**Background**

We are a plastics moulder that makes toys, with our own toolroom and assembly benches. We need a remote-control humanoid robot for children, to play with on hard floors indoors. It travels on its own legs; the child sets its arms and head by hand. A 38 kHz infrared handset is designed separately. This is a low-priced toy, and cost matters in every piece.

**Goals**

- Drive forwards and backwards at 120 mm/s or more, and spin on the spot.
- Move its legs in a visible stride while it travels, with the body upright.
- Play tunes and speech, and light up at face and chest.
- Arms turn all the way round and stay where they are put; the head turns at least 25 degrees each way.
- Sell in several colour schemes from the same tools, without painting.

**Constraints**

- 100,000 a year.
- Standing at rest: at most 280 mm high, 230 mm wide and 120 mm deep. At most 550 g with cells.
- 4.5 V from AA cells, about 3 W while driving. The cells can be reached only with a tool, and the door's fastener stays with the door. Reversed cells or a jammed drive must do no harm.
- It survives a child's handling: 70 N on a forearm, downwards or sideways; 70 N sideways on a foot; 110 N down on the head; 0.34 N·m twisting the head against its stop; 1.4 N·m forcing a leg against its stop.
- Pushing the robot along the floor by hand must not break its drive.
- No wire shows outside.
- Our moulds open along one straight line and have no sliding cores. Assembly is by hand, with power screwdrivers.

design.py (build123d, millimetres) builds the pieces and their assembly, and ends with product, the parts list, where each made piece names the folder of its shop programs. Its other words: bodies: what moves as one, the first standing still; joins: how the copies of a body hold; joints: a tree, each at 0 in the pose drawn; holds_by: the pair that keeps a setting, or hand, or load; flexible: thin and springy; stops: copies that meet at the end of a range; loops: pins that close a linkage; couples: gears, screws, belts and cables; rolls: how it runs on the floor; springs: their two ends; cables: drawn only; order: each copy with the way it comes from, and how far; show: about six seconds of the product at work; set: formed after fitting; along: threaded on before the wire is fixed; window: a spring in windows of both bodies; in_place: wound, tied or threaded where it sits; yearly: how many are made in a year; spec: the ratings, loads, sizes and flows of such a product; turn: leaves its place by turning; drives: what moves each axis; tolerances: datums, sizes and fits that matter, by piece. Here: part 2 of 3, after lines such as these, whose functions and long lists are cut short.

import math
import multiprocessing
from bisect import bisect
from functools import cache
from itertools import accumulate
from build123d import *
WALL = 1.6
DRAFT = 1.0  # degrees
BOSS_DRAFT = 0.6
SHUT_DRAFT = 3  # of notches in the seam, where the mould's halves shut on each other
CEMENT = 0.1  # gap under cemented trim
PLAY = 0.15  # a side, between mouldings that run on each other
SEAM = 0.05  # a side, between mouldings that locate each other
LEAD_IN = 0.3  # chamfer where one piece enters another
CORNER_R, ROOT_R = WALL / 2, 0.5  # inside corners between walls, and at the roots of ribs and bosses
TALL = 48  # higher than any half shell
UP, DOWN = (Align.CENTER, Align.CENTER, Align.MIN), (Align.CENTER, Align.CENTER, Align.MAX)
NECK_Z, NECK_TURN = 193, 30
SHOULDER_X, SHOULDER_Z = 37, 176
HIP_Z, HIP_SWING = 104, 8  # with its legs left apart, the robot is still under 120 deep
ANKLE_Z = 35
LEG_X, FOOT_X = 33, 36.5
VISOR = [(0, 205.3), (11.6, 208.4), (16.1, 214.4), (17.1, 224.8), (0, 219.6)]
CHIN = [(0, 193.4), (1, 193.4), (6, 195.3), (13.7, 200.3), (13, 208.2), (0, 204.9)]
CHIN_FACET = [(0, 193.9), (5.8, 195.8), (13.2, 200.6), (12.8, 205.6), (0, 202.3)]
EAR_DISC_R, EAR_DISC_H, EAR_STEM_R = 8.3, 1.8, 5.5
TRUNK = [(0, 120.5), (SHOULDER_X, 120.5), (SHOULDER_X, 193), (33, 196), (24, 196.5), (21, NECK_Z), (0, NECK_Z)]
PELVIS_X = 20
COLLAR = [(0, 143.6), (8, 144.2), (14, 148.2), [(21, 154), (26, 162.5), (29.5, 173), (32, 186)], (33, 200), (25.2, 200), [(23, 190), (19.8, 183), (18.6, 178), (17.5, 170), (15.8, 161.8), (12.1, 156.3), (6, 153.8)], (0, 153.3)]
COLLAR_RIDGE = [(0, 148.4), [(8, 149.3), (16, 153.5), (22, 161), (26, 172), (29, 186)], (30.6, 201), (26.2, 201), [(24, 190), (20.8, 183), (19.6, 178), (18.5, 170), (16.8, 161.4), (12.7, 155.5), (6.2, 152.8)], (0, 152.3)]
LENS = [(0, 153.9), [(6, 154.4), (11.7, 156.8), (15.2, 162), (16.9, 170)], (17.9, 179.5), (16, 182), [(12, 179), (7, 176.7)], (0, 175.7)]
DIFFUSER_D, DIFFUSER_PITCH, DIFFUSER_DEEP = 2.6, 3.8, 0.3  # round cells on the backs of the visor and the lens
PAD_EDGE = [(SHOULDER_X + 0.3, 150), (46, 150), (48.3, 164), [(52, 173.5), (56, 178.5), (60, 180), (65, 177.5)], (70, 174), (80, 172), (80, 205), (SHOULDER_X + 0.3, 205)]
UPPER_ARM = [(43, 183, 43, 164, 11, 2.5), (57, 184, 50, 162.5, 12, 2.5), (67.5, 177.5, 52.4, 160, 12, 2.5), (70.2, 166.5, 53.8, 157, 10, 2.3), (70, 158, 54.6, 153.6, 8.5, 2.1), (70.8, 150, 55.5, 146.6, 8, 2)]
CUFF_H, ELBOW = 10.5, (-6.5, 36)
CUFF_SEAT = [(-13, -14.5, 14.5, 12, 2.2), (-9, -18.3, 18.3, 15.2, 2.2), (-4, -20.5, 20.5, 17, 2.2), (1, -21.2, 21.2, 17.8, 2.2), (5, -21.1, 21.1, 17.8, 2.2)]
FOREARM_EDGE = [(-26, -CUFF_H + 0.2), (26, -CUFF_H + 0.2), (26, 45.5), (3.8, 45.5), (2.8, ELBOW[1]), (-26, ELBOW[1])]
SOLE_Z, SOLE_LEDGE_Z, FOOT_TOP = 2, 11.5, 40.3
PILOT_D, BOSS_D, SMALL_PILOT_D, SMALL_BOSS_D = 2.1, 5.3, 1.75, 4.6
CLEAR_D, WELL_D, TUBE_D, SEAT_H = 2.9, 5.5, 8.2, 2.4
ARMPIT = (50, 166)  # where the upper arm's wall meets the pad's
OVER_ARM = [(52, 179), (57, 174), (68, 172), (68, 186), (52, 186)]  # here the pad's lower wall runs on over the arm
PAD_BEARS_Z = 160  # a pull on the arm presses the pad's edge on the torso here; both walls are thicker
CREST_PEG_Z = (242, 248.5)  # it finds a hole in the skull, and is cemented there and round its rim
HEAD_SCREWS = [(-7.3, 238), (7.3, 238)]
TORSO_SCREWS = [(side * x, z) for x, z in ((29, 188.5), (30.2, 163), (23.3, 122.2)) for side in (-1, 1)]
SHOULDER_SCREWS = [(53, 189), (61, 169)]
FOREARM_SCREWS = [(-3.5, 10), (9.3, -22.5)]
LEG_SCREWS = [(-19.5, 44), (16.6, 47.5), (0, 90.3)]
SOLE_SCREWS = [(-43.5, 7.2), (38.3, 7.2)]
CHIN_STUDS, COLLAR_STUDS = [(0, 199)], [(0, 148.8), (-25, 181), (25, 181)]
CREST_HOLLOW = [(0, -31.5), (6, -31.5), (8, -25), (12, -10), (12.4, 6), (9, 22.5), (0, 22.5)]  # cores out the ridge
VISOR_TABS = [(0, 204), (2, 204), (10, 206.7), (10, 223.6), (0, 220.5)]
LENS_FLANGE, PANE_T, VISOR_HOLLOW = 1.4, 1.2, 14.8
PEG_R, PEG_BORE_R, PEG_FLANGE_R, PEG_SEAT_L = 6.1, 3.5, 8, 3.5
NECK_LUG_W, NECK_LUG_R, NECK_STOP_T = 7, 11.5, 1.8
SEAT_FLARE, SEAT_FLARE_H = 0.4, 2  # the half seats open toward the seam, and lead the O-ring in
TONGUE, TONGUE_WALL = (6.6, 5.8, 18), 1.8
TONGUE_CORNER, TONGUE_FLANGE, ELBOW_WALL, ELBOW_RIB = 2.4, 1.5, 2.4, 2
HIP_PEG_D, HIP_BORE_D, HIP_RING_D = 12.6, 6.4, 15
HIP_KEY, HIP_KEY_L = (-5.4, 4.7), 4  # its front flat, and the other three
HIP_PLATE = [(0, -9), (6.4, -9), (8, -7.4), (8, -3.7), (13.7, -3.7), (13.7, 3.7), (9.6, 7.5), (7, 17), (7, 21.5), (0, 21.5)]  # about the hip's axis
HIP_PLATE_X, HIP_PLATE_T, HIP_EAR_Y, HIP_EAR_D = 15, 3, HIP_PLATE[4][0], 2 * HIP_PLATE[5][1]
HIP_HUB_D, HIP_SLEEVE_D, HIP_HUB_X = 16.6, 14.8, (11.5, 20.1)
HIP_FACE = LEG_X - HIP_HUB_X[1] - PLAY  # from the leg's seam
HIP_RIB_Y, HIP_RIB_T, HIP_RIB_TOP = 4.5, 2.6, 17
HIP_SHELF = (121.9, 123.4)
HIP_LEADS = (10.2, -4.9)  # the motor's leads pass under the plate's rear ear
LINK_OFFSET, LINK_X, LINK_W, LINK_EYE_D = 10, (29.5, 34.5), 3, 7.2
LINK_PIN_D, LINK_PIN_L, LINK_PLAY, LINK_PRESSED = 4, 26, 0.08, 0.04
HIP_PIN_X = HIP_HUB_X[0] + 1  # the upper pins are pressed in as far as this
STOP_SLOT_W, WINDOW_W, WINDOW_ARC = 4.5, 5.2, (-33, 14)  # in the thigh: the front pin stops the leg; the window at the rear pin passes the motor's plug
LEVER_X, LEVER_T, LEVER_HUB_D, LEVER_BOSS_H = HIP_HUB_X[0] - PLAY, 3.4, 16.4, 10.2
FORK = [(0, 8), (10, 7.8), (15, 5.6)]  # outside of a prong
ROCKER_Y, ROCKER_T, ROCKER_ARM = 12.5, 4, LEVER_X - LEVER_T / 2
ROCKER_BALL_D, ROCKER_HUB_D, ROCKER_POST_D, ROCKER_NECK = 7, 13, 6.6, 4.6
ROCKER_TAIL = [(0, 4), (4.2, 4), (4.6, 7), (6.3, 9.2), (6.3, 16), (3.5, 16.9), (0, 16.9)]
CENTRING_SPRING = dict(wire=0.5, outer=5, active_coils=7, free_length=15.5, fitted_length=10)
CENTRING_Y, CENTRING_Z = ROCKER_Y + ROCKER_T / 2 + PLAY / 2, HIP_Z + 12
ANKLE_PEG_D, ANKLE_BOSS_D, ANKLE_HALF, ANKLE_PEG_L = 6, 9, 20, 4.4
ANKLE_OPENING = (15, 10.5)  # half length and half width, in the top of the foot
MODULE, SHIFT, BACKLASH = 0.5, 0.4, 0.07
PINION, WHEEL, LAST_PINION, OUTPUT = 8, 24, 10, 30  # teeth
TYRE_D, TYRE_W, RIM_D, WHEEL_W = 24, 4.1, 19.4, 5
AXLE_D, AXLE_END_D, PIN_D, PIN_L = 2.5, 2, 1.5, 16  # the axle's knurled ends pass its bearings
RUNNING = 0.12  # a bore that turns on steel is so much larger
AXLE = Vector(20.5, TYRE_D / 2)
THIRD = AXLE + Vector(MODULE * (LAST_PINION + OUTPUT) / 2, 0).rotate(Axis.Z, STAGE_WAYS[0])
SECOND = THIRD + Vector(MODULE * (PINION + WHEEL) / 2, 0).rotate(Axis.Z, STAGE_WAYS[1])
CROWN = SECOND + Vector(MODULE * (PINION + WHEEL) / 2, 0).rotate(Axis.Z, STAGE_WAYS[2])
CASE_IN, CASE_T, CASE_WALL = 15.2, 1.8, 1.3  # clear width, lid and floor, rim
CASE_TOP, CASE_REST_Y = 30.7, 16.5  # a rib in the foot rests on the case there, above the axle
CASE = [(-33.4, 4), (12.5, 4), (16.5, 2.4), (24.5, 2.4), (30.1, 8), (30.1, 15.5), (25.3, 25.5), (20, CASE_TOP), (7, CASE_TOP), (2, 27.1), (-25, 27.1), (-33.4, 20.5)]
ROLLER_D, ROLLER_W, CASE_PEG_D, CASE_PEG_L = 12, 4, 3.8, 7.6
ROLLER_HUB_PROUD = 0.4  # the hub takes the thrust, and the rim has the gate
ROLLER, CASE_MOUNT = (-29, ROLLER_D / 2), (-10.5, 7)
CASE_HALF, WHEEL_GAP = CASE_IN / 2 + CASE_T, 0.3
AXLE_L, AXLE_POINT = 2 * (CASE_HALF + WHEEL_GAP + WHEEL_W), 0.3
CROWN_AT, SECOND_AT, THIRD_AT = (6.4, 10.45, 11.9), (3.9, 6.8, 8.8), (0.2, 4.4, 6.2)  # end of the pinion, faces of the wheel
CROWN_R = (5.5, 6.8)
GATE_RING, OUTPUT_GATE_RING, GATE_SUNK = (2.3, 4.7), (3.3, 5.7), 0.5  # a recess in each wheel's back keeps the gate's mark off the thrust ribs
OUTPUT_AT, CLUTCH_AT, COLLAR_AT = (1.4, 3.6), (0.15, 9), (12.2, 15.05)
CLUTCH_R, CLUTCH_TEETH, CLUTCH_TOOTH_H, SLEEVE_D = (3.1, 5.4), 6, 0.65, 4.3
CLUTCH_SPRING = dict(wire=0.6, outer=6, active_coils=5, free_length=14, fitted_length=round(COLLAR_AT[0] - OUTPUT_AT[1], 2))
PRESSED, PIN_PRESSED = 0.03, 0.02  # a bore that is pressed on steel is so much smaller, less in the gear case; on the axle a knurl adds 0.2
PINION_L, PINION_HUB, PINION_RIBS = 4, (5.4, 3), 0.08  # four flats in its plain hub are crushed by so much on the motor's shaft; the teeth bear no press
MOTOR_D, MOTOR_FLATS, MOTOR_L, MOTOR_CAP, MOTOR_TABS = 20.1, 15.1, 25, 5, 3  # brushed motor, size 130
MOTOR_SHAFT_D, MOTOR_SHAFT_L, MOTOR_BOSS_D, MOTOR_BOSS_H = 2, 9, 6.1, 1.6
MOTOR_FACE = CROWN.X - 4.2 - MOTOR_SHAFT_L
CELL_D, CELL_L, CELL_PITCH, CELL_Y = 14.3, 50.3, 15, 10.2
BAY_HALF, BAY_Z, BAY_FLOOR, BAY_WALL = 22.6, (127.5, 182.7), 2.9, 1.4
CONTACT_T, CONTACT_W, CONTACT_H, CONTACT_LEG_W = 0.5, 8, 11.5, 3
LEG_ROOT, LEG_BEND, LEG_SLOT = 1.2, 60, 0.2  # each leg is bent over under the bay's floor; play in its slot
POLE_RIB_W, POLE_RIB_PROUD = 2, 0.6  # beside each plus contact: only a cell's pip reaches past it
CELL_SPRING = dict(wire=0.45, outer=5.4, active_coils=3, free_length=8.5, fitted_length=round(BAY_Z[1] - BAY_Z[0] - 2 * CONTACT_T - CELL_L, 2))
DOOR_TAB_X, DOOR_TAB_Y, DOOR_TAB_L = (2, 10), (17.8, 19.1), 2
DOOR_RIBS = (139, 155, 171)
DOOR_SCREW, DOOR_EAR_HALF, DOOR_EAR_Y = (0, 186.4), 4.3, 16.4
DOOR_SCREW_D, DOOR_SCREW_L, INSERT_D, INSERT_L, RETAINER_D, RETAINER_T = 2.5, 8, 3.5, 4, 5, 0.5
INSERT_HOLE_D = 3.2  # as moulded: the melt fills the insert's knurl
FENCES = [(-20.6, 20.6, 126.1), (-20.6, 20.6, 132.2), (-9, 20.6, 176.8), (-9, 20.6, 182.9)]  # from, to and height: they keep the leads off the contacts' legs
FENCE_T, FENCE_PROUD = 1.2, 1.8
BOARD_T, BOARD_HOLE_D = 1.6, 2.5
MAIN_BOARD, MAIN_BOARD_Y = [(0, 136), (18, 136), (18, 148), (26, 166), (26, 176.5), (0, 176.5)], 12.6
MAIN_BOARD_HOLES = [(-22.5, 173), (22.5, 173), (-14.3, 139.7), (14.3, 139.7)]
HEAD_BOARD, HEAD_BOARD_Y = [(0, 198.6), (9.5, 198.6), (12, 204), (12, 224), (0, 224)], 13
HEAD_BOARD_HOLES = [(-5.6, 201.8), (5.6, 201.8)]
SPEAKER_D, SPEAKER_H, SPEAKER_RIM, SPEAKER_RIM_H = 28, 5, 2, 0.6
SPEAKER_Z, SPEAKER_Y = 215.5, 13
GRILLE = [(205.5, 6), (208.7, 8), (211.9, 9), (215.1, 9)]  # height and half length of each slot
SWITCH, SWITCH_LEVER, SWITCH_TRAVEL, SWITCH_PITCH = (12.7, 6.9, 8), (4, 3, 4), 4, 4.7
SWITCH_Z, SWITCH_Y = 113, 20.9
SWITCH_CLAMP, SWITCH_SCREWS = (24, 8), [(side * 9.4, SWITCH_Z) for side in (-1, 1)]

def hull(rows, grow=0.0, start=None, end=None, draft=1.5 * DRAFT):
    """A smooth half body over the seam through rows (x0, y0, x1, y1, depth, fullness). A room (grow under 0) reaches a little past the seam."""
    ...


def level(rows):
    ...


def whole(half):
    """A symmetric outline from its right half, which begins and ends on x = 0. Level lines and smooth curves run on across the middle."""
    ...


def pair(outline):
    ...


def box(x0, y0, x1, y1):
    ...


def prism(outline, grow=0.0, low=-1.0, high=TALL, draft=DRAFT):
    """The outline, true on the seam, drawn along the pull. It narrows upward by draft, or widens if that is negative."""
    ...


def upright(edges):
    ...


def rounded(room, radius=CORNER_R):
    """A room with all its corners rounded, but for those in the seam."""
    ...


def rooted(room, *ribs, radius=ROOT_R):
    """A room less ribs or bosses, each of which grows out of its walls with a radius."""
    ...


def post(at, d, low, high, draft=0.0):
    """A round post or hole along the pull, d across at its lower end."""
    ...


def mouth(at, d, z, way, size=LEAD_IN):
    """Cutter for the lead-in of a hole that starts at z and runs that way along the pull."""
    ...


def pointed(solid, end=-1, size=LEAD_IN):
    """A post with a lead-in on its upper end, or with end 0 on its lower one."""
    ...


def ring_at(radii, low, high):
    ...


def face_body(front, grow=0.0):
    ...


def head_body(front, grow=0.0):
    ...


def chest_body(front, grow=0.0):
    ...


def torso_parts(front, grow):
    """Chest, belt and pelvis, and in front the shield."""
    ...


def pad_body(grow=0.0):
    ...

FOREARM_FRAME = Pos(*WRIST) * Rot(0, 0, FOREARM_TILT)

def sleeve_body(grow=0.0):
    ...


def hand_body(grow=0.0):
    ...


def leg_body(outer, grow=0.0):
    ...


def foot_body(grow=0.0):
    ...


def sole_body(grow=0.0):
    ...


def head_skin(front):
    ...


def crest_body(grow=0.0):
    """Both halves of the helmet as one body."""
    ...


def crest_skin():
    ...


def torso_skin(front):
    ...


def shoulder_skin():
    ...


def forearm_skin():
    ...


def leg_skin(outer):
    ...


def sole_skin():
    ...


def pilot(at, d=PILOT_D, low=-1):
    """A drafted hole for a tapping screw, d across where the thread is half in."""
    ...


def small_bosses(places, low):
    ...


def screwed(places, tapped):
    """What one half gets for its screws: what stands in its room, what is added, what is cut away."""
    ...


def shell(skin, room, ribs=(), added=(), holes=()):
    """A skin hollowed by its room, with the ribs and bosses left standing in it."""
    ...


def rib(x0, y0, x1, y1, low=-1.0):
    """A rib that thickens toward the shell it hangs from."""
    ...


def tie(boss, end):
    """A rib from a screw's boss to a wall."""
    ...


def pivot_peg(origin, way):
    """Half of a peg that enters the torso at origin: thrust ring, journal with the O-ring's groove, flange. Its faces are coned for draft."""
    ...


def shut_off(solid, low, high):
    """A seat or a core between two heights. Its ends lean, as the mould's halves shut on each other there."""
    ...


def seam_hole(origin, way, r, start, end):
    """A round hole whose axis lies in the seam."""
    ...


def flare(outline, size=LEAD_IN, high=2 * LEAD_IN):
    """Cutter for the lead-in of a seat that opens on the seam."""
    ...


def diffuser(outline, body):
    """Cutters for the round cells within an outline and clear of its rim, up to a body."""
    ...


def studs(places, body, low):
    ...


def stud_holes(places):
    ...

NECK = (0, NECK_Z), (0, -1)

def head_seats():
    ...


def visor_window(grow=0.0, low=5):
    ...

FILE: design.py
def make_head_rear():
    ribs, _, holes = screwed(HEAD_SCREWS, False)
    at = (0, SPEAKER_Z)
    ring = post(at, SPEAKER_D + 3, SPEAKER_Y - 2.5, TALL, -2 * DRAFT) - post(at, SPEAKER_D + 0.6, SPEAKER_Y - 3, SPEAKER_Y, 2 * DRAFT) - post(at, SPEAKER_D - 1.4, SPEAKER_Y - 1, TALL + 1, 2 * DRAFT)
    with BuildPart() as rear:
        add(shell(head_skin(False), head_body(False, -WALL), ribs + [ring], holes=holes))
        add(pivot_peg(*NECK))
        add(head_seats(), mode=Mode.SUBTRACT)
        with BuildSketch(Plane.XY.offset(SPEAKER_Y + 2)):  # speaker grille
            for z, half in GRILLE:
                with Locations((0, z)):
                    SlotOverall(2 * half, 1.6)
        extrude(amount=15, taper=-BOSS_DRAFT, mode=Mode.SUBTRACT)
    return rear.part


def crest_hollow(grow=0.0):
    return crest_body(0.4 + grow) & Pos(0, 0, 219) * prism(whole(CREST_HOLLOW), grow, draft=1.5 * DRAFT)


def make_crest():
    with BuildPart() as crest:
        add(crest_skin())
        add(crest_body(-WALL), mode=Mode.SUBTRACT)
        add(crest_hollow(), mode=Mode.SUBTRACT)
        add(pointed(post((0, 0), BOSS_D, *CREST_PEG_Z, -BOSS_DRAFT), 0, 2 * LEAD_IN))  # peg
        add(post((0, 0), BOSS_D - 2.4, CREST_PEG_Z[0] - 1, CREST_PEG_Z[1] - 0.5, BOSS_DRAFT), mode=Mode.SUBTRACT)
    return crest.part


def make_visor():
    with BuildPart() as visor:
        add(face_body(True, -0.2) & visor_window(-CEMENT, 12))
        add(face_body(True, -0.4 - WALL) & prism(box(-VISOR_HOLLOW, 200, VISOR_HOLLOW, 230), low=5), mode=Mode.SUBTRACT)
        add((face_body(True, -WALL - CEMENT) & prism(whole(VISOR_TABS), draft=0)) - face_body(True, -WALL - CEMENT - PANE_T) - prism(whole(VISOR), -WALL, draft=0))  # lies behind the window's edge
        add(diffuser(whole(VISOR), face_body(True, DIFFUSER_DEEP - 0.4 - WALL)), mode=Mode.SUBTRACT)
    return visor.part


def make_chin_guard():
    with BuildPart() as chin:
        add(face_body(True, 1.4) & prism(whole(CHIN), draft=0))
        add(face_body(True, 2.1) & prism(whole(CHIN_FACET), draft=0))
        add(face_body(True, CEMENT), mode=Mode.SUBTRACT)
        add(studs(CHIN_STUDS, face_body(True, 0.8), 26.8))
    return chin.part


def make_ear_disc():
    with BuildPart() as disc:
        Cylinder(EAR_DISC_R, EAR_DISC_H, align=UP)
        fillet(disc.edges().group_by(Axis.Z)[-1], 1.1)
        with Locations((0, 0, EAR_DISC_H)):
            Cone(EAR_DISC_R - 3.4, EAR_DISC_R - 2, 0.8, mode=Mode.SUBTRACT)  # dished face
        Cylinder(EAR_STEM_R, 3, align=DOWN)
        Cylinder(EAR_STEM_R - 1.2, 3, align=DOWN, mode=Mode.SUBTRACT)
        chamfer(disc.edges().group_by(Axis.Z)[0].sort_by(SortBy.RADIUS)[-1], 0.3)
    return disc.part


# Torso

SHOULDERS = [((side * SHOULDER_X, SHOULDER_Z), (-side, 0)) for side in (1, -1)]
NECK_STOP_X = NECK_LUG_R * math.sin(math.radians(NECK_TURN)) + NECK_LUG_W / 2 * math.cos(math.radians(NECK_TURN))


def chest_room(room, posts):
    """The chest's room less the seats of the neck and shoulders and the upper four screws' posts: alike in both halves."""
    neck = rib(-PEG_FLANGE_R - 3.2, NECK_Z - PEG_SEAT_L + 0.1, PEG_FLANGE_R + 3.2, NECK_Z + 2)
    seats = [rib(side * (SHOULDER_X - WALL - 1.3), PAD_BEARS_Z - 8, side * (SHOULDER_X + 1.5), SHOULDER_Z)
             + rib(side * (SHOULDER_X - PEG_SEAT_L + 0.1), SHOULDER_Z - PEG_FLANGE_R + 0.5, side * (SHOULDER_X + 2), SHOULDER_Z + PEG_FLANGE_R - 0.5) for side in (1, -1)]
    ties = [tie((x, z), (math.copysign(SHOULDER_X - 0.5, x), z if z > SHOULDER_Z else PAD_BEARS_Z)) for x, z in TORSO_SCREWS[:4]]
    return rooted(room, neck, *seats, posts[0] + ties[0], posts[1] + ties[1]).cut(*posts[2:4], *ties[2:])


def pelvis_room(room):
    """The pelvis's room less the ribs that hold each hip plate at its foot and its ears."""
    feet = [rib(side * (HIP_PLATE_X - WALL), 88, side * (HIP_PLATE_X - 0.15), HIP_Z - 6) for side in (1, -1)]
    ears = [rib(side * (HIP_PLATE_X - 0.6), HIP_Z - 2, side * (PELVIS_X + 1), HIP_Z + 2, low=HIP_EAR_Y + SEAM) for side in (1, -1)]
    return rooted(rounded(room), *feet).cut(*ears)


def hip_shelves():
    """They hold the hip plates' tops."""
    x, z = TORSO_SCREWS[-1]
    return [rib(side * (HIP_PLATE_X - 2), HIP_SHELF[0], side * x, HIP_SHELF[1]) - pilot((side * x, z), PILOT_D + 0.6) for side in (1, -1)]


def torso_seats(front):
    r, outer = PEG_R + PLAY, HIP_PLATE_X + HIP_PLATE_T
    seats = [seam_hole(*pivot, r, -2, PEG_SEAT_L + 1) for pivot in (NECK, *SHOULDERS)]
    mouths = [box(-r, NECK_Z - PEG_SEAT_L - 0.6, r, NECK_Z + 1), *pair(box(SHOULDER_X - PEG_SEAT_L - 0.6, SHOULDER_Z - r, SHOULDER_X + 1, SHOULDER_Z + r))]
    seats += [flare(outline, SEAT_FLARE, SEAT_FLARE_H) for outline in mouths]
    for (_, low), (_, high), deep in ((HIP_PLATE[0], HIP_PLATE[3], HIP_PLATE[2][0] + 0.3), (HIP_PLATE[4], HIP_PLATE[6], HIP_EAR_Y + SEAM), (HIP_PLATE[7], HIP_PLATE[8], HIP_PLATE[8][0] + SEAM)):
        seats += [prism(outline, 0.17, high=deep, draft=0.5) for outline in pair(box(HIP_PLATE_X, HIP_Z + low, outer, HIP_Z + high))]
    seats += [flare(outline, 0.17 + LEAD_IN, 1.2) for outline in pair(box(HIP_PLATE_X, HIP_SHELF[0] - 1, outer, HIP_SHELF[1] + 1))]
    seats += [prism(outline, 0.8, high=HIP_EAR_Y + 0.2, draft=SHUT_DRAFT) for outline in pair(box(outer, HIP_Z - HIP_EAR_D / 2, PELVIS_X + 1, HIP_Z + HIP_EAR_D / 2))]
    if not front:  # for the motors' leads
        seats += [prism(outline, 0.8, high=HIP_LEADS[0] + 2, draft=SHUT_DRAFT) for outline in pair(box(outer, HIP_Z + HIP_LEADS[1] - 0.9, PELVIS_X + 1, HIP_Z))]
    for side in (1, -1):
        seats.append(seam_hole((0, HIP_Z), (side, 0), HIP_HUB_D / 2 + 0.3, HIP_HUB_X[0], HIP_PLATE_X + 0.5))
        seats.append(seam_hole((0, HIP_Z), (side, 0), HIP_SLEEVE_D / 2 + 2 * SEAM, outer - 0.5, PELVIS_X + 2) & prism(box(-PELVIS_X - 0.9, 88, PELVIS_X + 0.9, 120), low=-2, draft=SHUT_DRAFT))
    return seats


def spring_window(grow=0.0):
    """The centring spring's window. Its top is higher, as the rocker's end of the spring rises on an arc."""
    half, r = CENTRING_SPRING["fitted_length"] / 2 + grow, CENTRING_SPRING["outer"] / 2 + 0.2 + grow
    return box(-half, CENTRING_Z - r, half, CENTRING_Z + r + 1)


def spring_pocket(face, way):
    """Half of the window, sunk that way into a face, with its lead-in."""
    deep = CENTRING_SPRING["outer"] / 2 + 0.1
    pocket = prism(spring_window(), low=-0.1, high=deep, draft=0) + flare(spring_window())
    return Pos(0, 0, face) * (pocket if way > 0 else pocket.rotate(Axis.Y, 180))


def rocker_seat():
    """The rocker's post on its ribs, and the cradle of the centring spring."""
    at, face = (0, HIP_Z), ROCKER_Y + ROCKER_T / 2 + PLAY
    (_, low), _, (half, high), _ = spring_window()
    with BuildPart() as seat:
        add([pointed(post(at, ROCKER_POST_D, ROCKER_Y - ROCKER_T / 2 - PLAY, face + 1, -BOSS_DRAFT), 0), post(at, ROCKER_POST_D + 1.6, face, TALL, -BOSS_DRAFT)])
        add([rib(-0.5, 88, 0.5, CENTRING_Z, low=face), rib(-ROCKER_HUB_D / 2, HIP_Z - 0.4, ROCKER_HUB_D / 2, HIP_Z + 0.4, low=face)])
        add(prism(spring_window(1.1), low=face, draft=-BOSS_DRAFT))
        fillet(upright(seat.edges(Select.NEW)), ROOT_R)
        cores = [prism(outline, low=face - 1, draft=BOSS_DRAFT) for outline in pair(box(0.5, low, half, high))]  # beside the rib that the spring lies on
        add([core.fillet(ROOT_R, upright(core.edges())) for core in cores], mode=Mode.SUBTRACT)
        add([spring_pocket(face, 1), pilot(at, low=ROCKER_Y - ROCKER_T / 2)], mode=Mode.SUBTRACT)
    return seat.part


def make_torso_front():
    posts, added, _ = screwed(TORSO_SCREWS, True)
    chest, belt, pelvis, shield = torso_parts(True, -WALL)
    stops = [rib(side * NECK_STOP_X, NECK_Z - 6.2, side * (NECK_STOP_X + NECK_STOP_T), NECK_Z, low=6.5) for side in (1, -1)]
    strut = rib(-HIP_PLATE_X + 1, HIP_SHELF[0], HIP_PLATE_X - 1, HIP_SHELF[1], low=9).fuse(*hip_shelves(), *posts[4:])  # between the hip plates; the leads pass behind it
    with BuildPart() as room:
        add([rooted(rounded(belt), strut), pelvis_room(pelvis), rounded(shield, ROOT_R)])
        add(rooted(chest_room(rounded(chest), posts), *stops, *small_bosses(MAIN_BOARD_HOLES, MAIN_BOARD_Y), radius=WALL / 4))
    with BuildPart() as front:
        add(shell(torso_skin(True), rooted(room.part, rocker_seat()), [strut], added))
        add(torso_seats(True) + stud_holes(COLLAR_STUDS), mode=Mode.SUBTRACT)
        add(prism(whole(LENS), low=5, draft=0), mode=Mode.SUBTRACT)
    return front.part


BAY = box(-BAY_HALF, BAY_Z[0], BAY_HALF, BAY_Z[1])
DOOR_EAR = box(-DOOR_EAR_HALF, BAY_Z[1] - 1, DOOR_EAR_HALF, DOOR_SCREW[1] + 3.9)
DOOR_TABS = pair(box(DOOR_TAB_X[0], BAY_Z[0] - BAY_WALL - 0.2, DOOR_TAB_X[1], BAY_Z[0] + 2))
BAY_WALLS = {1: BAY_Z[0], -1: BAY_Z[1]}  # by the way that each faces
POLE_RIBS = [(-CELL_PITCH, -1, -1), (0, 1, 1), (CELL_PITCH, 1, -1)]  # the cell, the side of it, and the wall


def bay_box(wall=0.0, low=BAY_FLOOR):
    """The bay, or with its wall its outside. The floor meets the end walls square, where the contacts stand."""
    room = prism(BAY, wall, low=low, draft=-BOSS_DRAFT)
    return room.fillet(CORNER_R + wall, [edge for edge in room.edges() if abs((edge % 0.5).X) < 0.5 and (edge @ 0.5).Z < TALL - 1])


def battery_bay():
    """The bay with its ribs, the slots for the contacts' legs, and the recesses for the door's tabs, ear and screw."""
    pole_ribs = []
    for x, side, way in POLE_RIBS:
        near = x + side * (CONTACT_W / 2 + 0.4)
        pole_ribs.append(prism(box(near, BAY_WALLS[way] - way, near + side * POLE_RIB_W, BAY_WALLS[way] + way * (CONTACT_T + POLE_RIB_PROUD + 0.1)), high=CELL_Y + 4, draft=BOSS_DRAFT))
    with BuildPart() as bay:
        add(rooted(bay_box(), *(prism(box(x - 0.7, BAY_Z[0] + 8, x + 0.7, BAY_Z[1] - 8), high=BAY_FLOOR + 3) for x in (-CELL_PITCH / 2, CELL_PITCH / 2))))
        add(pole_ribs, mode=Mode.SUBTRACT)
        add([prism(tab, low=DOOR_TAB_Y[0] - 0.15, draft=0) for tab in DOOR_TABS])
        add(prism(DOOR_EAR, low=DOOR_EAR_Y, draft=-BOSS_DRAFT))
        add([post(DOOR_SCREW, INSERT_HOLE_D, DOOR_EAR_Y - RETAINER_T - INSERT_L - 1, DOOR_EAR_Y + 1), post(DOOR_SCREW, CLEAR_D - 0.1, DOOR_EAR_Y - 7.5, DOOR_EAR_Y), post(DOOR_SCREW, RETAINER_D + 0.4, DOOR_EAR_Y - RETAINER_T, DOOR_EAR_Y + 1)])
        half = (CONTACT_LEG_W + LEG_SLOT) / 2
        for x in (-CELL_PITCH, 0, CELL_PITCH):
            add([prism(box(x - half, z, x + half, z + way * (CONTACT_T + LEG_SLOT)), low=BAY_FLOOR - WALL - 0.2 - ROOT_R, high=BAY_FLOOR + 1, draft=0) for way, z in BAY_WALLS.items()])
    return bay.part


def fence(x0, x1, z):
    """A fence under the bay, on a piece of the bay's floor."""
    with BuildPart() as wall:
        add(prism(box(x0 - 1, z - 1, x1 + 1, z + FENCE_T + 1), low=BAY_FLOOR - WALL, high=BAY_FLOOR - 1, draft=0))
        add(prism(box(x0, z, x1, z + FENCE_T), low=-FENCE_PROUD, high=BAY_FLOOR - 1.2, draft=-BOSS_DRAFT))
        fillet(wall.edges(Select.NEW), ROOT_R)
    return wall.part


def make_torso_rear():
    posts, _, holes = screwed(TORSO_SCREWS, False)
    chest, belt, pelvis = torso_parts(False, -WALL)
    length, width, _ = SWITCH
    switch, bay = box(-length / 2, SWITCH_Z - width / 2, length / 2, SWITCH_Z + width / 2), bay_box(BAY_WALL, BAY_FLOOR - WALL)
    with BuildPart() as frame:
        add([bay, *posts[4:]])
        for ties in (hip_shelves(), [rib(side * (HIP_PLATE_X - 2), HIP_SHELF[0] + 0.4, side * (HIP_PLATE_X - 0.5), BAY_Z[0] - 0.8, low=BAY_FLOOR - 1) for side in (1, -1)]):  # the hip plates' shelves are tied to the bay
            add(ties)
            fillet(upright(frame.edges(Select.NEW)), ROOT_R)
        add([rib(x - 2.9 * side, z, x + 0.4 * side, BAY_Z[0] + 0.6, low=BAY_FLOOR - 1) for side, (x, z) in zip((-1, 1), TORSO_SCREWS[4:])])  # a web joins each tube to the bay
    ribs = [frame.part, prism(DOOR_EAR, 1.3, low=DOOR_EAR_Y - 1.4, draft=-BOSS_DRAFT), post(DOOR_SCREW, 2 * INSERT_D, DOOR_EAR_Y - 7, TALL, -BOSS_DRAFT)]
    ribs.append(rib(-1.9, DOOR_SCREW[1], 1.9, NECK_Z - 2, low=DOOR_EAR_Y - 7))
    ribs.append(prism(switch, 1.3, low=SWITCH_Y - 4, draft=-BOSS_DRAFT) - prism(switch, 2 * SEAM, high=SWITCH_Y, draft=0))
    ribs += small_bosses(SWITCH_SCREWS, SWITCH_Y - SWITCH[2])
    fences = [fence(x0, x1, z) & prism(BAY, BAY_WALL, low=-2 * FENCE_PROUD, draft=-BOSS_DRAFT) for x0, x1, z in FENCES]
    room = [chest_room(rooted(rounded(chest), bay, radius=CORNER_R), posts), rounded(belt), pelvis_room(pelvis)]
    room += [chest & prism(tab, draft=BOSS_DRAFT).translate((0, -DOOR_TAB_L)) for tab in DOOR_TABS]  # the door's tabs hook under the back here
    with BuildPart() as rear:
        add(shell(torso_skin(False), room, ribs, added=fences, holes=holes + torso_seats(False)))
        add(battery_bay(), mode=Mode.SUBTRACT)
        with Locations((0, SWITCH_Z, SWITCH_Y - 1)):  # slot for the switch's lever
            Box(SWITCH_LEVER[0] + SWITCH_TRAVEL + 1, SWITCH_LEVER[1] + 1, 10, align=UP, mode=Mode.SUBTRACT)
    return rear.part


def make_switch_clamp():
    with BuildPart() as clamp:
        with BuildSketch():
            RectangleRounded(*SWITCH_CLAMP, 2)
            SlotOverall(2 * SWITCH_PITCH + 2.6, 2.4, mode=Mode.SUBTRACT)  # for the terminals
            with Locations(*((x, 0) for x, _ in SWITCH_SCREWS)):
                Circle(BOARD_HOLE_D / 2, mode=Mode.SUBTRACT)
        extrude(amount=WALL)
    return clamp.part

def make_collar():
    with BuildPart() as collar:
        add(chest_body(True, 1.5) & prism(whole(COLLAR), 0.25, draft=BOSS_DRAFT))
        add(chest_body(True, 2.5) & prism(whole(COLLAR_RIDGE), 0.25, draft=BOSS_DRAFT))
        add(prism(whole(TRUNK), WALL), mode=Mode.INTERSECT)
        add(chest_body(True, CEMENT) & prism(whole(TRUNK), CEMENT), mode=Mode.SUBTRACT)
        add(studs(COLLAR_STUDS, chest_body(True, 0.8), 22))
    return collar.part


def make_chest_lens():
    with BuildPart() as lens:
        add(chest_body(True, 0.8) & prism(whole(LENS), -CEMENT, draft=0))
        add(chest_body(True, -WALL - CEMENT) & prism(whole(LENS), LENS_FLANGE, draft=0))  # flange behind the window
        add(chest_body(True, -WALL - CEMENT - PANE_T), mode=Mode.SUBTRACT)
        add(chest_body(True, 0.8 - WALL) & prism(whole(LENS), -WALL, draft=0), mode=Mode.SUBTRACT)
        add(diffuser(whole(LENS), chest_body(True, 0.8 - WALL + DIFFUSER_DEEP)), mode=Mode.SUBTRACT)
    return lens.part


def make_battery_door():
    back, low = chest_body(False), BAY_Z[0] - BAY_WALL
    with BuildPart() as door:
        plate = prism(BAY, draft=0)
        add(plate.fillet(CORNER_R, upright(plate.edges())) & back - chest_body(False, -WALL))
        add([prism(tab, -PLAY, low=DOOR_TAB_Y[0], draft=0) & back for tab in DOOR_TABS])
        add([prism(tab, -0.3, low=DOOR_TAB_Y[0], high=DOOR_TAB_Y[1], draft=0) for tab in pair(box(DOOR_TAB_X[0], low - DOOR_TAB_L, DOOR_TAB_X[1], low + 1))])
        add(prism(DOOR_EAR, low=DOOR_EAR_Y, draft=0) & back)
        ribs = [rib(-BAY_HALF + 2, z - 0.5, BAY_HALF - 2, z + 0.5, low=CELL_Y + CELL_D / 2 + 0.2) for z in DOOR_RIBS]  # keep the cells down
        ribs += [rib(x - 0.45, BAY_Z[0] + 7, x + 0.45, BAY_Z[1] - 5, low=CELL_Y + 4.5) for x in (-CELL_PITCH / 2, CELL_PITCH / 2)]  # stiffen it, between the cells
        add([solid & chest_body(False, -WALL / 2) for solid in ribs])
        fillet(door.edges(Select.NEW), ROOT_R)
        add(door_well(), mode=Mode.SUBTRACT)
    return door.part


def door_well():
    return post(DOOR_SCREW, WELL_D, DOOR_EAR_Y + WALL, TALL, -BOSS_DRAFT) + post(DOOR_SCREW, CLEAR_D, DOOR_EAR_Y - 1, DOOR_EAR_Y + 2)


def contact_outline(bridge):
    """A cell contact from the bay's floor upward, with a leg through the floor under each cell."""
    half, leg = (CONTACT_W + CELL_PITCH * bridge) / 2, CONTACT_LEG_W / 2
    deep = 4.4 if bridge else 6
    legs = [p for x in ((-CELL_PITCH / 2, CELL_PITCH / 2) if bridge else (0,)) for p in ((x - leg, 0, 0), (x - leg, -deep, 0.6), (x + leg, -deep, 0.6), (x + leg, 0, 0))]
    return [(-half, 0, 0.5), *legs, (half, 0, 0.5), (half, CONTACT_H, 1.5), (-half, CONTACT_H, 1.5)]


CONTACT_HOLES = {True: [(0, 4, 2)], False: [(0, -4.2, 1.2), (0, 1.8, 1.5)]}  # pilot holes, and one for the lead


def contact_blank(bridge):
    with BuildPart() as plate:
        with BuildSketch() as flat:
            Polygon(*[p[:2] for p in contact_outline(bridge)], align=None)
            for x, y, r in contact_outline(bridge):
                if r:
                    fillet(flat.vertices().sort_by_distance((x, y, 0))[0], r)
            for x, y, d in CONTACT_HOLES[bridge]:
                with Locations((x, y)):
                    Circle(d / 2, mode=Mode.SUBTRACT)
        extrude(amount=CONTACT_T)
    return plate.part


def contact(bridge):
    """The contact as fitted, with its legs bent over."""
    blank, knee = contact_blank(bridge), Axis((0, -LEG_ROOT, 2 * CONTACT_T), (-1, 0, 0))
    arc = math.radians(LEG_BEND) * 1.5 * CONTACT_T
    tips = (blank & prism(box(-30, -30, 30, -LEG_ROOT - arc), draft=0)).solids()
    with BuildPart() as bent:
        add(blank & prism(box(-30, -LEG_ROOT, 30, 30), draft=0))
        revolve(bent.faces().group_by(Axis.Y)[0], knee, LEG_BEND)
        add([tip.translate((0, arc)).rotate(knee, LEG_BEND) for tip in tips])
    return bent.part


def make_bridge_contact():
    return contact(True)


def make_end_contact():
    return contact(False)


def coil(spring):
    with BuildPart() as tube:
        Cylinder(spring["outer"] / 2, spring["fitted_length"], align=UP)
        Cylinder(spring["outer"] / 2 - spring["wire"], spring["fitted_length"], align=UP, mode=Mode.SUBTRACT)
    return tube.part


def make_cell_spring():
    return coil(CELL_SPRING)


def board(outline, holes):
    with BuildPart() as bare:
        with BuildSketch():
            Polygon(*whole(outline), align=None)
            with Locations(*holes):
                Circle(BOARD_HOLE_D / 2, mode=Mode.SUBTRACT)
        extrude(amount=BOARD_T)
    return bare.part


def make_main_board():
    return board(MAIN_BOARD, MAIN_BOARD_HOLES)


def make_head_board():
    return board(HEAD_BOARD, HEAD_BOARD_HOLES)


# Arms

SHOULDER = (SHOULDER_X, SHOULDER_Z), (-1, 0)


def tongue(grow, y0, y1, low=0.0):
    """A length of the elbow's tongue, or with grow its flange, its seat or its hollow."""
    half, deep, corner = TONGUE[0] + grow, TONGUE[1] + grow, TONGUE_CORNER + grow / 2
    lean = math.tan(math.radians(SHUT_DRAFT))
    with BuildPart() as block:
        with BuildSketch(Plane.XZ.offset(-ELBOW[1] - y1)) as section:
            Polygon(*((ELBOW[0] + way * (half - z * lean), z) for way, z in ((-1, low), (1, low), (1, deep), (-1, deep))), align=None)
            fillet(section.vertices().group_by(Axis.Y)[-1], corner)
        extrude(amount=y1 - y0)
    return block.part.solid()


def shoulder_seats():
    return [seam_hole(*SHOULDER, PEG_BORE_R, -3, 8), FOREARM_FRAME * shut_off(tongue(-TONGUE_WALL, -TONGUE[2] - 4, 5, -1), ELBOW[1] - TONGUE[2] - 3, TALL)]


def shoulder_room(posts):
    """The pockets between the ribs of the pad, and the upper arm's room, which ends at the tongue's root."""
    upper, lower = (tie(at, (SHOULDER_X + 0.8, SHOULDER_Z + way * (PEG_R - 0.6))) for at, way in zip(SHOULDER_SCREWS, (1, -1)))  # carry a pull on the arm to the peg
    strut, thick = tie(ARMPIT, (SHOULDER_X + 0.8, PAD_BEARS_Z)), rib(SHOULDER_X, PAD_BEARS_Z - 5, SHOULDER_X + WALL + 1.1, SHOULDER_Z - PEG_R + 0.5)
    *small, main = (pad_body(-WALL) & prism(PAD_EDGE, -WALL)).cut(lower, strut, thick).solids().sort_by(SortBy.VOLUME)
    over_arm = prism(PAD_EDGE, -0.2, draft=-BOSS_DRAFT) - prism(PAD_EDGE, -WALL - 0.1, -2, TALL + 1) & prism(OVER_ARM, draft=-BOSS_DRAFT)
    arm = rounded(hull(UPPER_ARM, -WALL) & FOREARM_FRAME * prism(box(-40, ELBOW[1] + ELBOW_WALL, 20, 90), draft=BOSS_DRAFT))
    with BuildPart() as room:
        add(rooted(rounded(main), upper, posts[0]))
        add([rounded(pocket, ROOT_R) for pocket in small])
        add(rooted(arm, posts[1] + lower, over_arm) - strut)
    return room.part


def shoulder_half(front):
    posts, added, holes = screwed(SHOULDER_SCREWS, front)
    with BuildPart() as half:
        add(shell(shoulder_skin(), shoulder_room(posts), added=added, holes=holes))
        add(pivot_peg(*SHOULDER))
        add([FOREARM_FRAME * tongue(0, -TONGUE[2] - 1, WALL), FOREARM_FRAME * tongue(TONGUE_FLANGE, -TONGUE[2] - TONGUE_WALL, -TONGUE[2])])
        add(shoulder_seats(), mode=Mode.SUBTRACT)
    return half.part


def forearm_seats():
    return [shut_off(tongue(SEAM, -TONGUE[2] - 0.5, 2, -1), 0, ELBOW[1] + 1)]


def forearm_half(front):
    posts, added, holes = screwed(FOREARM_SCREWS, front)
    end = ELBOW[1] - TONGUE[2] + 0.25
    walls = [rib(-26, end, 26, end + ELBOW_RIB), rib(-26, ELBOW[1] - ELBOW_WALL, 26, ELBOW[1])]  # the tongue bears in both
    lower, upper = (sleeve_body(-WALL) & prism(box(-26, FOREARM_EDGE[0][1], 26, ELBOW[1]), -WALL)).cut(*walls).solids().sort_by(Axis.Y)
    room = [rooted(rounded(lower) + hand_body(-WALL), *posts), rounded(upper)]
    return shell(forearm_skin(), room, added=added, holes=holes + forearm_seats())


def make_cuff_half():
    with BuildPart() as cuff:
        add(hull(level(CUFF_SEAT), CEMENT + WALL) & prism(box(-30, -CUFF_H, 30, 0), draft=0.5))
        add(hull(level(CUFF_SEAT), CEMENT), mode=Mode.SUBTRACT)
    return cuff.part


# Legs

LINK_PINS = [(way * LINK_OFFSET, 0) for way in (-1, 1)]  # about the hip's or the ankle's axis


def hip_arc(radius, angles, width, low, length=15):
    """An arc about the hip's axis, drawn along the pull."""
    with BuildPart() as arc:
        with BuildSketch(Plane.XY.offset(low)):
            SlotArc(Edge.make_three_point_arc(*(Vector(0, HIP_Z) + Vector(radius, 0).rotate(Axis.Z, a) for a in (angles[0], sum(angles) / 2, angles[1]))), width)
        extrude(amount=length)
    return arc.part


def hip_key(grow=0.0):
    """The end of the hip peg: a square with one flat further out, so that the lever fits one way."""
    front, rest = HIP_KEY
    return prism(box(front, -rest, rest, rest), grow, 0, HIP_KEY_L, 0.5) & post((0, 0), HIP_PEG_D - 0.9 + 2 * grow, -1, HIP_KEY_L + 1, 0.5)


def leg_half(outer):
    ribs, added, holes = screwed(LEG_SCREWS, outer)
    shoulder, ankle, hip = ANKLE_HALF + PLAY + (FOOT_X - LEG_X) * (1 if outer else -1), (0, ANKLE_Z), (0, HIP_Z)
    reach = HIP_SWING - math.degrees((STOP_SLOT_W - LINK_PIN_D) / 2 / LINK_OFFSET)
    ribs.append(post(ankle, ANKLE_BOSS_D, shoulder, TALL, -BOSS_DRAFT) + pointed(post(ankle, ANKLE_PEG_D - 0.1, shoulder - ANKLE_PEG_L, shoulder + 1, -BOSS_DRAFT), 0) - post(ankle, ANKLE_PEG_D - 2.2, 0, TALL + 1, BOSS_DRAFT))
    if outer:  # keep the links' pins in
        ribs += [rib(y - 0.5, HIP_Z - 4, y + 0.5, HIP_Z + 4, low=HIP_PIN_X + LINK_PIN_L + 0.5 - LEG_X) for y, _ in LINK_PINS]
    else:  # the hip peg runs on inside the thigh, and a rib ties it to the shell and to the screw below
        ribs += [post(hip, HIP_PEG_D - 0.3, LEG_X - LINK_X[0] + 0.5, TALL, -DRAFT), rib(-0.65, LEG_SCREWS[-1][1], 0.65, HIP_Z + 18, low=LEG_X - LINK_X[0] + 0.5)]
        ribs.append(hip_arc(-LINK_OFFSET, (-reach, reach), STOP_SLOT_W + 4, 9))  # thick ends for the stop
        ribs += [rib(way * (LINK_OFFSET - 3.4), 64, way * (LINK_OFFSET - 2.3), 72) for way in (1, -1)]  # with the knee's wall, keep the links from buckling
    with BuildPart() as half:
        add(shell(leg_skin(outer), leg_body(outer, -WALL), ribs, added, holes))
        if not outer:  # hip peg, with a chamfer at its root and the key for the lever
            key = LEG_X - LEVER_X
            add([pointed(post(hip, HIP_PEG_D, HIP_FACE - 0.1, key, BOSS_DRAFT)), mouth(hip, HIP_PEG_D, HIP_FACE, 1, 0.4)])
            add(Pos(*hip, key) * pointed(hip_key().solid()))
            add([post(hip, HIP_BORE_D, 2, key + HIP_KEY_L - SEAT_H, DRAFT), post(hip, CLEAR_D, 5, TALL)], mode=Mode.SUBTRACT)
            add([hip_arc(-LINK_OFFSET, (-reach, reach), STOP_SLOT_W, 5), hip_arc(LINK_OFFSET + 0.25, WINDOW_ARC, WINDOW_W, 5)], mode=Mode.SUBTRACT)
    return half.part


def hip_plate_bores():
    inner, outer = (x - HIP_PLATE_X for x in HIP_HUB_X)
    bores = [post((0, 0), HIP_PEG_D, inner - 0.2, outer + 0.2, -BOSS_DRAFT) + mouth((0, 0), HIP_PEG_D + 0.19, outer, -1)]
    return bores + [post(at, LINK_PIN_D - LINK_PRESSED, HIP_PIN_X - HIP_PLATE_X, outer + 0.2) + mouth(at, LINK_PIN_D - LINK_PRESSED, outer, -1) for at in LINK_PINS]


def make_hip_plate():
    inner, outer = (x - HIP_PLATE_X for x in HIP_HUB_X)
    with BuildPart() as plate:
        with BuildSketch() as flat:
            Polygon(*whole(HIP_PLATE), align=None)
            fillet(flat.vertices(), 0.8)
        extrude(amount=HIP_PLATE_T)
        chamfer([edge for z in (0, -1) for edge in plate.edges().group_by(Axis.Z)[z]], LEAD_IN)
        for start, amount, d in ((1, inner - 1, HIP_HUB_D), (HIP_PLATE_T - 1, outer - HIP_PLATE_T + 1, HIP_SLEEVE_D)):  # hub and ears, on both faces
            with BuildSketch(Plane.XY.offset(start)):
                Circle(d / 2)
                SlotOverall(2 * HIP_EAR_Y - 0.8, HIP_EAR_D - 0.8)
            extrude(amount=amount, taper=0.5)
        for y in (-HIP_RIB_Y, HIP_RIB_Y):
            with BuildSketch(Plane.YZ.offset(y)):
                Polygon((5, 1), (5, inner + 0.3), (HIP_RIB_TOP - 6, inner + 0.3), (HIP_RIB_TOP, -0.4), (HIP_RIB_TOP, 1), align=None)
            extrude(amount=HIP_RIB_T / 2, both=True)
        add(hip_plate_bores(), mode=Mode.SUBTRACT)
    return plate.part


def lever_socket():
    return Rot(0, 0, 180) * hip_key(SEAM)


def make_hip_lever():
    gap, floor, tip = ROCKER_BALL_D / 2 + SEAM, ROCKER_Y - ROCKER_T / 2 - 0.55, FORK[-1][0]
    prong = [*FORK, (tip, gap + 0.6), (tip - 1.2, gap), (floor + 0.4, gap), (floor, gap - 0.4)]
    with BuildPart() as lever:
        with BuildSketch():
            Polygon(*((r, -v) for r, v in prong), *prong[::-1], align=None)
        extrude(amount=LEVER_T)
        add([post((0, 0), LEVER_HUB_D, 0, HIP_KEY_L + WALL, 0.5), post((0, 0), BOSS_D + 0.1, HIP_KEY_L, LEVER_BOSS_H, BOSS_DRAFT)])
        add([lever_socket(), pilot((0, 0), low=HIP_KEY_L)], mode=Mode.SUBTRACT)
    return lever.part


def rocker_pocket():
    return Pos(0, -HIP_Z) * spring_pocket(ROCKER_T / 2, -1)


def make_rocker():
    with BuildPart() as rocker:
        with BuildSketch():
            Circle(ROCKER_HUB_D / 2)
            Rectangle(2 * ROCKER_ARM, ROCKER_NECK)
            Polygon(*whole(ROCKER_TAIL), align=None)
        extrude(amount=ROCKER_T / 2, both=True)
        for side in (1, -1):  # crowned ends, which lie in the forks and turn clear of the hip plates
            add(Pos(side * ROCKER_ARM, 0) * Solid.make_sphere(ROCKER_BALL_D / 2) & post((0, 0), 2 * LEVER_X, -ROCKER_T / 2, ROCKER_T / 2))
        Cylinder(ROCKER_POST_D / 2 + 0.12, 2 * ROCKER_T, mode=Mode.SUBTRACT)
        add(rocker_pocket(), mode=Mode.SUBTRACT)
    return rocker.part


def make_centring_spring():
    return coil(CENTRING_SPRING)


def make_leg_link():
    thick, length = LINK_X[1] - LINK_X[0], HIP_Z - ANKLE_Z
    with BuildPart() as link:
        with BuildSketch():
            with Locations((0, -length / 2)):
                Rectangle(LINK_W, length)
            with Locations((0, 0), (0, -length)):
                Circle(LINK_EYE_D / 2)
                Circle((LINK_PIN_D + LINK_PLAY) / 2, mode=Mode.SUBTRACT)
        extrude(amount=thick / 2, both=True)
    return link.part


# Feet

def foot_seats():
    half, wide = ANKLE_OPENING
    return [prism(box(-half, ANKLE_Z - 1, half, FOOT_TOP + 3), 0.45, high=wide, draft=SHUT_DRAFT)]


def foot_half(outer):
    ankle, pins = (0, ANKLE_Z), [(y, ANKLE_Z) for y, _ in LINK_PINS]
    beside = LINK_X[1] + PLAY - FOOT_X if outer else FOOT_X - LINK_X[0] + PLAY
    end = LINK_PIN_L / 2 + PLAY
    bore = LINK_PIN_D + 2 * (end - 1 - beside) * math.tan(math.radians(BOSS_DRAFT))  # drafted, and snug on the pin's end
    with BuildPart() as half:
        add(foot_body() & prism(box(-55, SOLE_LEDGE_Z, 50, FOOT_TOP), draft=0.5))
        add(foot_body(-WALL), mode=Mode.SUBTRACT)
        add(foot_seats(), mode=Mode.SUBTRACT)
        add([post(at, LINK_EYE_D, beside, TALL, -DRAFT) & (foot_body(-WALL / 2) + post(at, 9, -8, ANKLE_OPENING[1] + 0.5)) for at in pins])  # hold the links' lower pins
        add([post(at, bore, beside, end, BOSS_DRAFT) + mouth(at, bore, beside, 1, 0.2) for at in pins], mode=Mode.SUBTRACT)
        add([post(at, LINK_PIN_D - 1.2, end - 1, TALL, DRAFT) & foot_body(-WALL) for at in pins], mode=Mode.SUBTRACT)
        add(rib(CASE_REST_Y - 0.6, CASE_TOP + 0.1, CASE_REST_Y + 0.6, FOOT_TOP, low=0) & foot_body(-WALL / 2))
        add(post(ankle, ANKLE_BOSS_D, ANKLE_HALF - ANKLE_PEG_L, ANKLE_HALF, BOSS_DRAFT))
        add(post(ankle, ANKLE_PEG_D + 0.04, 12, TALL, -BOSS_DRAFT), mode=Mode.SUBTRACT)
    return half.part


def sole_seats():
    """Openings for the wheels and rollers."""
    return [prism(box(y - half, -1, y + half, SOLE_Z + WALL + 1.3), high=CASE_HALF + wide + 0.9, draft=SHUT_DRAFT) for y, half, wide in ((AXLE.X, 11, WHEEL_W), (ROLLER[0], 6.9, ROLLER_W))]


def sole_half(outer):
    ribs, added, holes = screwed(SOLE_SCREWS, outer)
    ribs.append(rib(-55, SOLE_LEDGE_Z - 1.3, 50, SOLE_LEDGE_Z - 0.05) - foot_body(-1.3) - prism(box(-56, SOLE_LEDGE_Z - 3, -40, SOLE_LEDGE_Z + 2), high=2.5))  # ledge under the foot's upper, clear of its gate at the toe
    ribs += [rib(y - 1.9, 0, y + 1.9, z - 1.6) for y, z in SOLE_SCREWS if outer]  # ties the bosses to the floor
    for at, low in ((ROLLER, CASE_HALF + ROLLER_W + 0.5), (CASE_MOUNT, CASE_HALF + 0.1)):
        ribs.append(post(at, CASE_PEG_D + 2.8, low, TALL, -BOSS_DRAFT) - post(at, CASE_PEG_D + 0.08 + 2 * SEAM, CASE_HALF - 0.1, TALL + 1, BOSS_DRAFT))
    return shell(sole_skin(), sole_body(-WALL), ribs, added, holes + sole_seats())


# Gearbox

def teeth(count, shift, tip=None):
    """The outline of an involute gear of 20 degrees, with a tooth on +x."""
    pitch = MODULE * count / 2
    base, root, tip = pitch * math.cos(math.radians(20)), pitch - MODULE * (1.25 - shift), tip or pitch + MODULE * (1 + shift)
    roll = lambda r: math.tan(a := math.acos(base / r)) - a
    half = (MODULE * (math.pi / 2 + 2 * shift * math.tan(math.radians(20))) - BACKLASH / 2) / (2 * pitch) + roll(pitch)
    start, edges = max(base, root), []
    for k in range(count):
        at = lambda r, side, turn=0: Vector(r, 0).rotate(Axis.Z, math.degrees(side * (half - roll(max(r, base)))) + 360 * (k + turn) / count)
        for side in (-1, 1):
            edges.append(Edge.make_three_point_arc(at(start, side), at((start + tip) / 2, side), at(tip, side)))
            if root < base:
                edges.append(Edge.make_line(at(root, side), at(base, side)))
        edges += [Edge.make_line(at(tip, -1), at(tip, 1)), Edge.make_line(at(root, 1), at(root, -1, 1))]
    return Face(Wire(edges))


def pinion_teeth(count):
    return teeth(count, SHIFT, MODULE * (count / 2 + 0.8 + SHIFT))


def wheel_teeth(count):
    """Longer teeth make up for the play by which the pins part under load."""
    return teeth(count, -SHIFT, MODULE * (count / 2 + 1.1 - SHIFT))


def toothed(outline, low, high):
    return Solid.extrude(Pos(0, 0, low) * outline, (0, 0, high - low))


def gear_back(z):
    """Cutters for a gear's bore with its lead-in, and for the recess that its gate lies in."""
    return [post((0, 0), PIN_D + RUNNING, -1, z + 1), mouth((0, 0), PIN_D + RUNNING, z, -1), ring_at(GATE_RING, z - GATE_SUNK, z + 1)]


def cluster(count, heights):
    with BuildPart() as gear:
        add(toothed(pinion_teeth(count), *heights[:2]))
        add(toothed(wheel_teeth(WHEEL), *heights[1:]))
        add(gear_back(heights[2]), mode=Mode.SUBTRACT)
    return gear.part


def make_second_gear():
    return cluster(PINION, SECOND_AT)


def make_third_gear():
    return cluster(LAST_PINION, THIRD_AT)


def make_crown_gear():
    datum = CASE_IN / 2 + MODULE * (PINION / 2 + SHIFT)
    half = lambda z: MODULE * math.pi / 4 - 0.12 + (z - datum) * math.tan(math.radians(20))
    tip, root = datum - 0.95 * MODULE, CROWN_AT[1] + 0.1
    with BuildPart() as gear:
        add(toothed(pinion_teeth(PINION), *CROWN_AT[:2]))
        add(post((0, 0), 2 * CROWN_R[1] + 0.2, *CROWN_AT[1:]))
        with BuildSketch(*(Plane(Rot(0, 0, 360 * k / WHEEL) * Plane.YZ.offset(CROWN_R[0]).location) for k in range(WHEEL))):
            Polygon((-half(tip), tip), (half(tip), tip), (half(root), root), (-half(root), root), align=None)
        extrude(amount=CROWN_R[1] - CROWN_R[0])
        add(gear_back(CROWN_AT[2]), mode=Mode.SUBTRACT)
    return gear.part


def make_pinion():
    with BuildPart() as pinion:
        add(toothed(pinion_teeth(PINION), 0, PINION_L))
        Cylinder(PINION_HUB[0] / 2, PINION_HUB[1], align=DOWN)
        Cylinder(MOTOR_SHAFT_D / 2, PINION_L, align=UP, mode=Mode.SUBTRACT)
        with BuildSketch():
            Circle((MOTOR_SHAFT_D - 0.01) / 2)
            Rectangle(MOTOR_SHAFT_D - PINION_RIBS, MOTOR_SHAFT_D - PINION_RIBS, mode=Mode.INTERSECT)
        extrude(amount=-PINION_HUB[1], mode=Mode.SUBTRACT)
        add(mouth((0, 0), MOTOR_SHAFT_D, -PINION_HUB[1], 1), mode=Mode.SUBTRACT)
    return pinion.part


def clutch_teeth(grow):
    """Ridges with flanks of 45 degrees, which ride over at about 60 mN m."""
    top, low = OUTPUT_AT[0] + CLUTCH_TOOTH_H + grow, OUTPUT_AT[0] - 0.2
    with BuildPart() as ridges:
        with BuildSketch(*(Plane(Rot(0, 0, 360 * k / CLUTCH_TEETH) * Plane.YZ.offset(CLUTCH_R[0] - grow).location) for k in range(CLUTCH_TEETH))):
            Polygon((-0.35, top), (0.35, top), (0.35 + top - low, low), (-0.35 - top + low, low), align=None)
        extrude(amount=CLUTCH_R[1] - CLUTCH_R[0] + 2 * grow)
    return ridges.part


def make_output_gear():
    with BuildPart() as gear:
        add(toothed(wheel_teeth(OUTPUT), *OUTPUT_AT))
        add([clutch_teeth(0.05), ring_at(OUTPUT_GATE_RING, OUTPUT_AT[1] - GATE_SUNK, OUTPUT_AT[1] + 1)], mode=Mode.SUBTRACT)
        Cylinder((SLEEVE_D + RUNNING) / 2, 20, mode=Mode.SUBTRACT)
    return gear.part


def make_clutch_disc():
    with BuildPart() as disc:
        add(post((0, 0), 2 * CLUTCH_R[1] + 0.8, CLUTCH_AT[0], OUTPUT_AT[0]))
        add(post((0, 0), SLEEVE_D, OUTPUT_AT[0], CLUTCH_AT[1], 0.5))
        add(clutch_teeth(0))
        Cylinder((AXLE_D - PRESSED) / 2, 40, mode=Mode.SUBTRACT)
    return disc.part


def make_spring_collar():
    with BuildPart() as collar:
        Cylinder(CLUTCH_SPRING["outer"] / 2 + 0.3, COLLAR_AT[1] - COLLAR_AT[0], align=UP)
        Cylinder((AXLE_D - PRESSED) / 2, 20, mode=Mode.SUBTRACT)
    return collar.part


def make_clutch_spring():
    return coil(CLUTCH_SPRING)


AXLE_END = [(AXLE_D / 2, CASE_HALF), (AXLE_END_D / 2, CASE_HALF + WHEEL_GAP), (AXLE_END_D / 2, AXLE_L / 2 - AXLE_POINT), (AXLE_END_D / 2 - AXLE_POINT, AXLE_L / 2), (0, AXLE_L / 2)]
AXLE_PROFILE = [(r, -z) for r, z in AXLE_END[::-1]] + AXLE_END


def make_axle():
    with BuildPart() as axle:
        with BuildSketch(Plane.XZ):
            Polygon(*AXLE_PROFILE, align=None)
        revolve(axis=Axis.Z)
    return axle.part


def make_wheel():
    with BuildPart() as wheel:
        with BuildSketch(Plane.XZ):
            bore, rim = (AXLE_END_D - PRESSED) / 2, RIM_D / 2
            Polygon((bore + 0.045, 0.3), (bore + 0.3, 0), (2.5, 0), (2.6, WHEEL_W - 1.5), (rim - 1.4, WHEEL_W - 1.5), (rim - 1.3, 0), (rim - 0.3, 0), (rim - 0.04, 0.3), (rim, TYRE_W), (rim + 1, TYRE_W), (rim + 1, WHEEL_W), (bore, WHEEL_W), align=None)
        revolve(axis=Axis.Z)
    return wheel.part


def make_tyre():
    with BuildPart() as tyre:
        Cylinder(TYRE_D / 2, TYRE_W, align=UP)
        fillet(tyre.edges().filter_by(GeomType.CIRCLE), 0.7)
        Cylinder(RIM_D / 2 * 0.975, 20, mode=Mode.SUBTRACT)  # stretched on
    return tyre.part


def make_roller():
    with BuildPart() as roller:
        Cylinder(ROLLER_D / 2, ROLLER_W - 2 * ROLLER_HUB_PROUD)
        fillet(roller.edges().filter_by(GeomType.CIRCLE), 0.5)
        with Locations((0, 0, ROLLER_W / 2), (0, 0, -ROLLER_W / 2)):  # cored from both faces
            Cylinder(ROLLER_D / 2 - 1.5, 2.2, mode=Mode.SUBTRACT)
        Cylinder(CASE_PEG_D / 2 + 1.2, ROLLER_W)
        Cylinder(CASE_PEG_D / 2 + 0.1, 20, mode=Mode.SUBTRACT)
    return roller.part


PINS = [(p.X, p.Y) for p in (CROWN, SECOND, THIRD)]
PIN_LOW = CASE_IN - 0.1 - PIN_L


def case_pegs(low, way):
    """Pegs that the sole holds the gearbox by; the front ones carry the rollers."""
    return [pointed(post(at, CASE_PEG_D + 0.08 * way, low, low + CASE_PEG_L, way * BOSS_DRAFT), -(way > 0)) for at in (ROLLER, CASE_MOUNT)]


def motor_pocket():
    return prism(box(MOTOR_FACE - MOTOR_L - 5, CROWN.Y - MOTOR_D / 2, MOTOR_FACE, CROWN.Y + MOTOR_D / 2), 0.12, high=CASE_IN, draft=0.5)


def lead_notch():
    """The case's upper wall ends square at the motor's leads."""
    return prism(box(CASE[-1][0], CROWN.Y + 8, CASE[-2][0] + 0.8, CASE[-2][1] + 1.5), high=CASE_IN, draft=SHUT_DRAFT)


def case_room(grow=0.0):
    return prism(CASE, grow - CASE_WALL, high=CASE_IN + grow, draft=0.5)
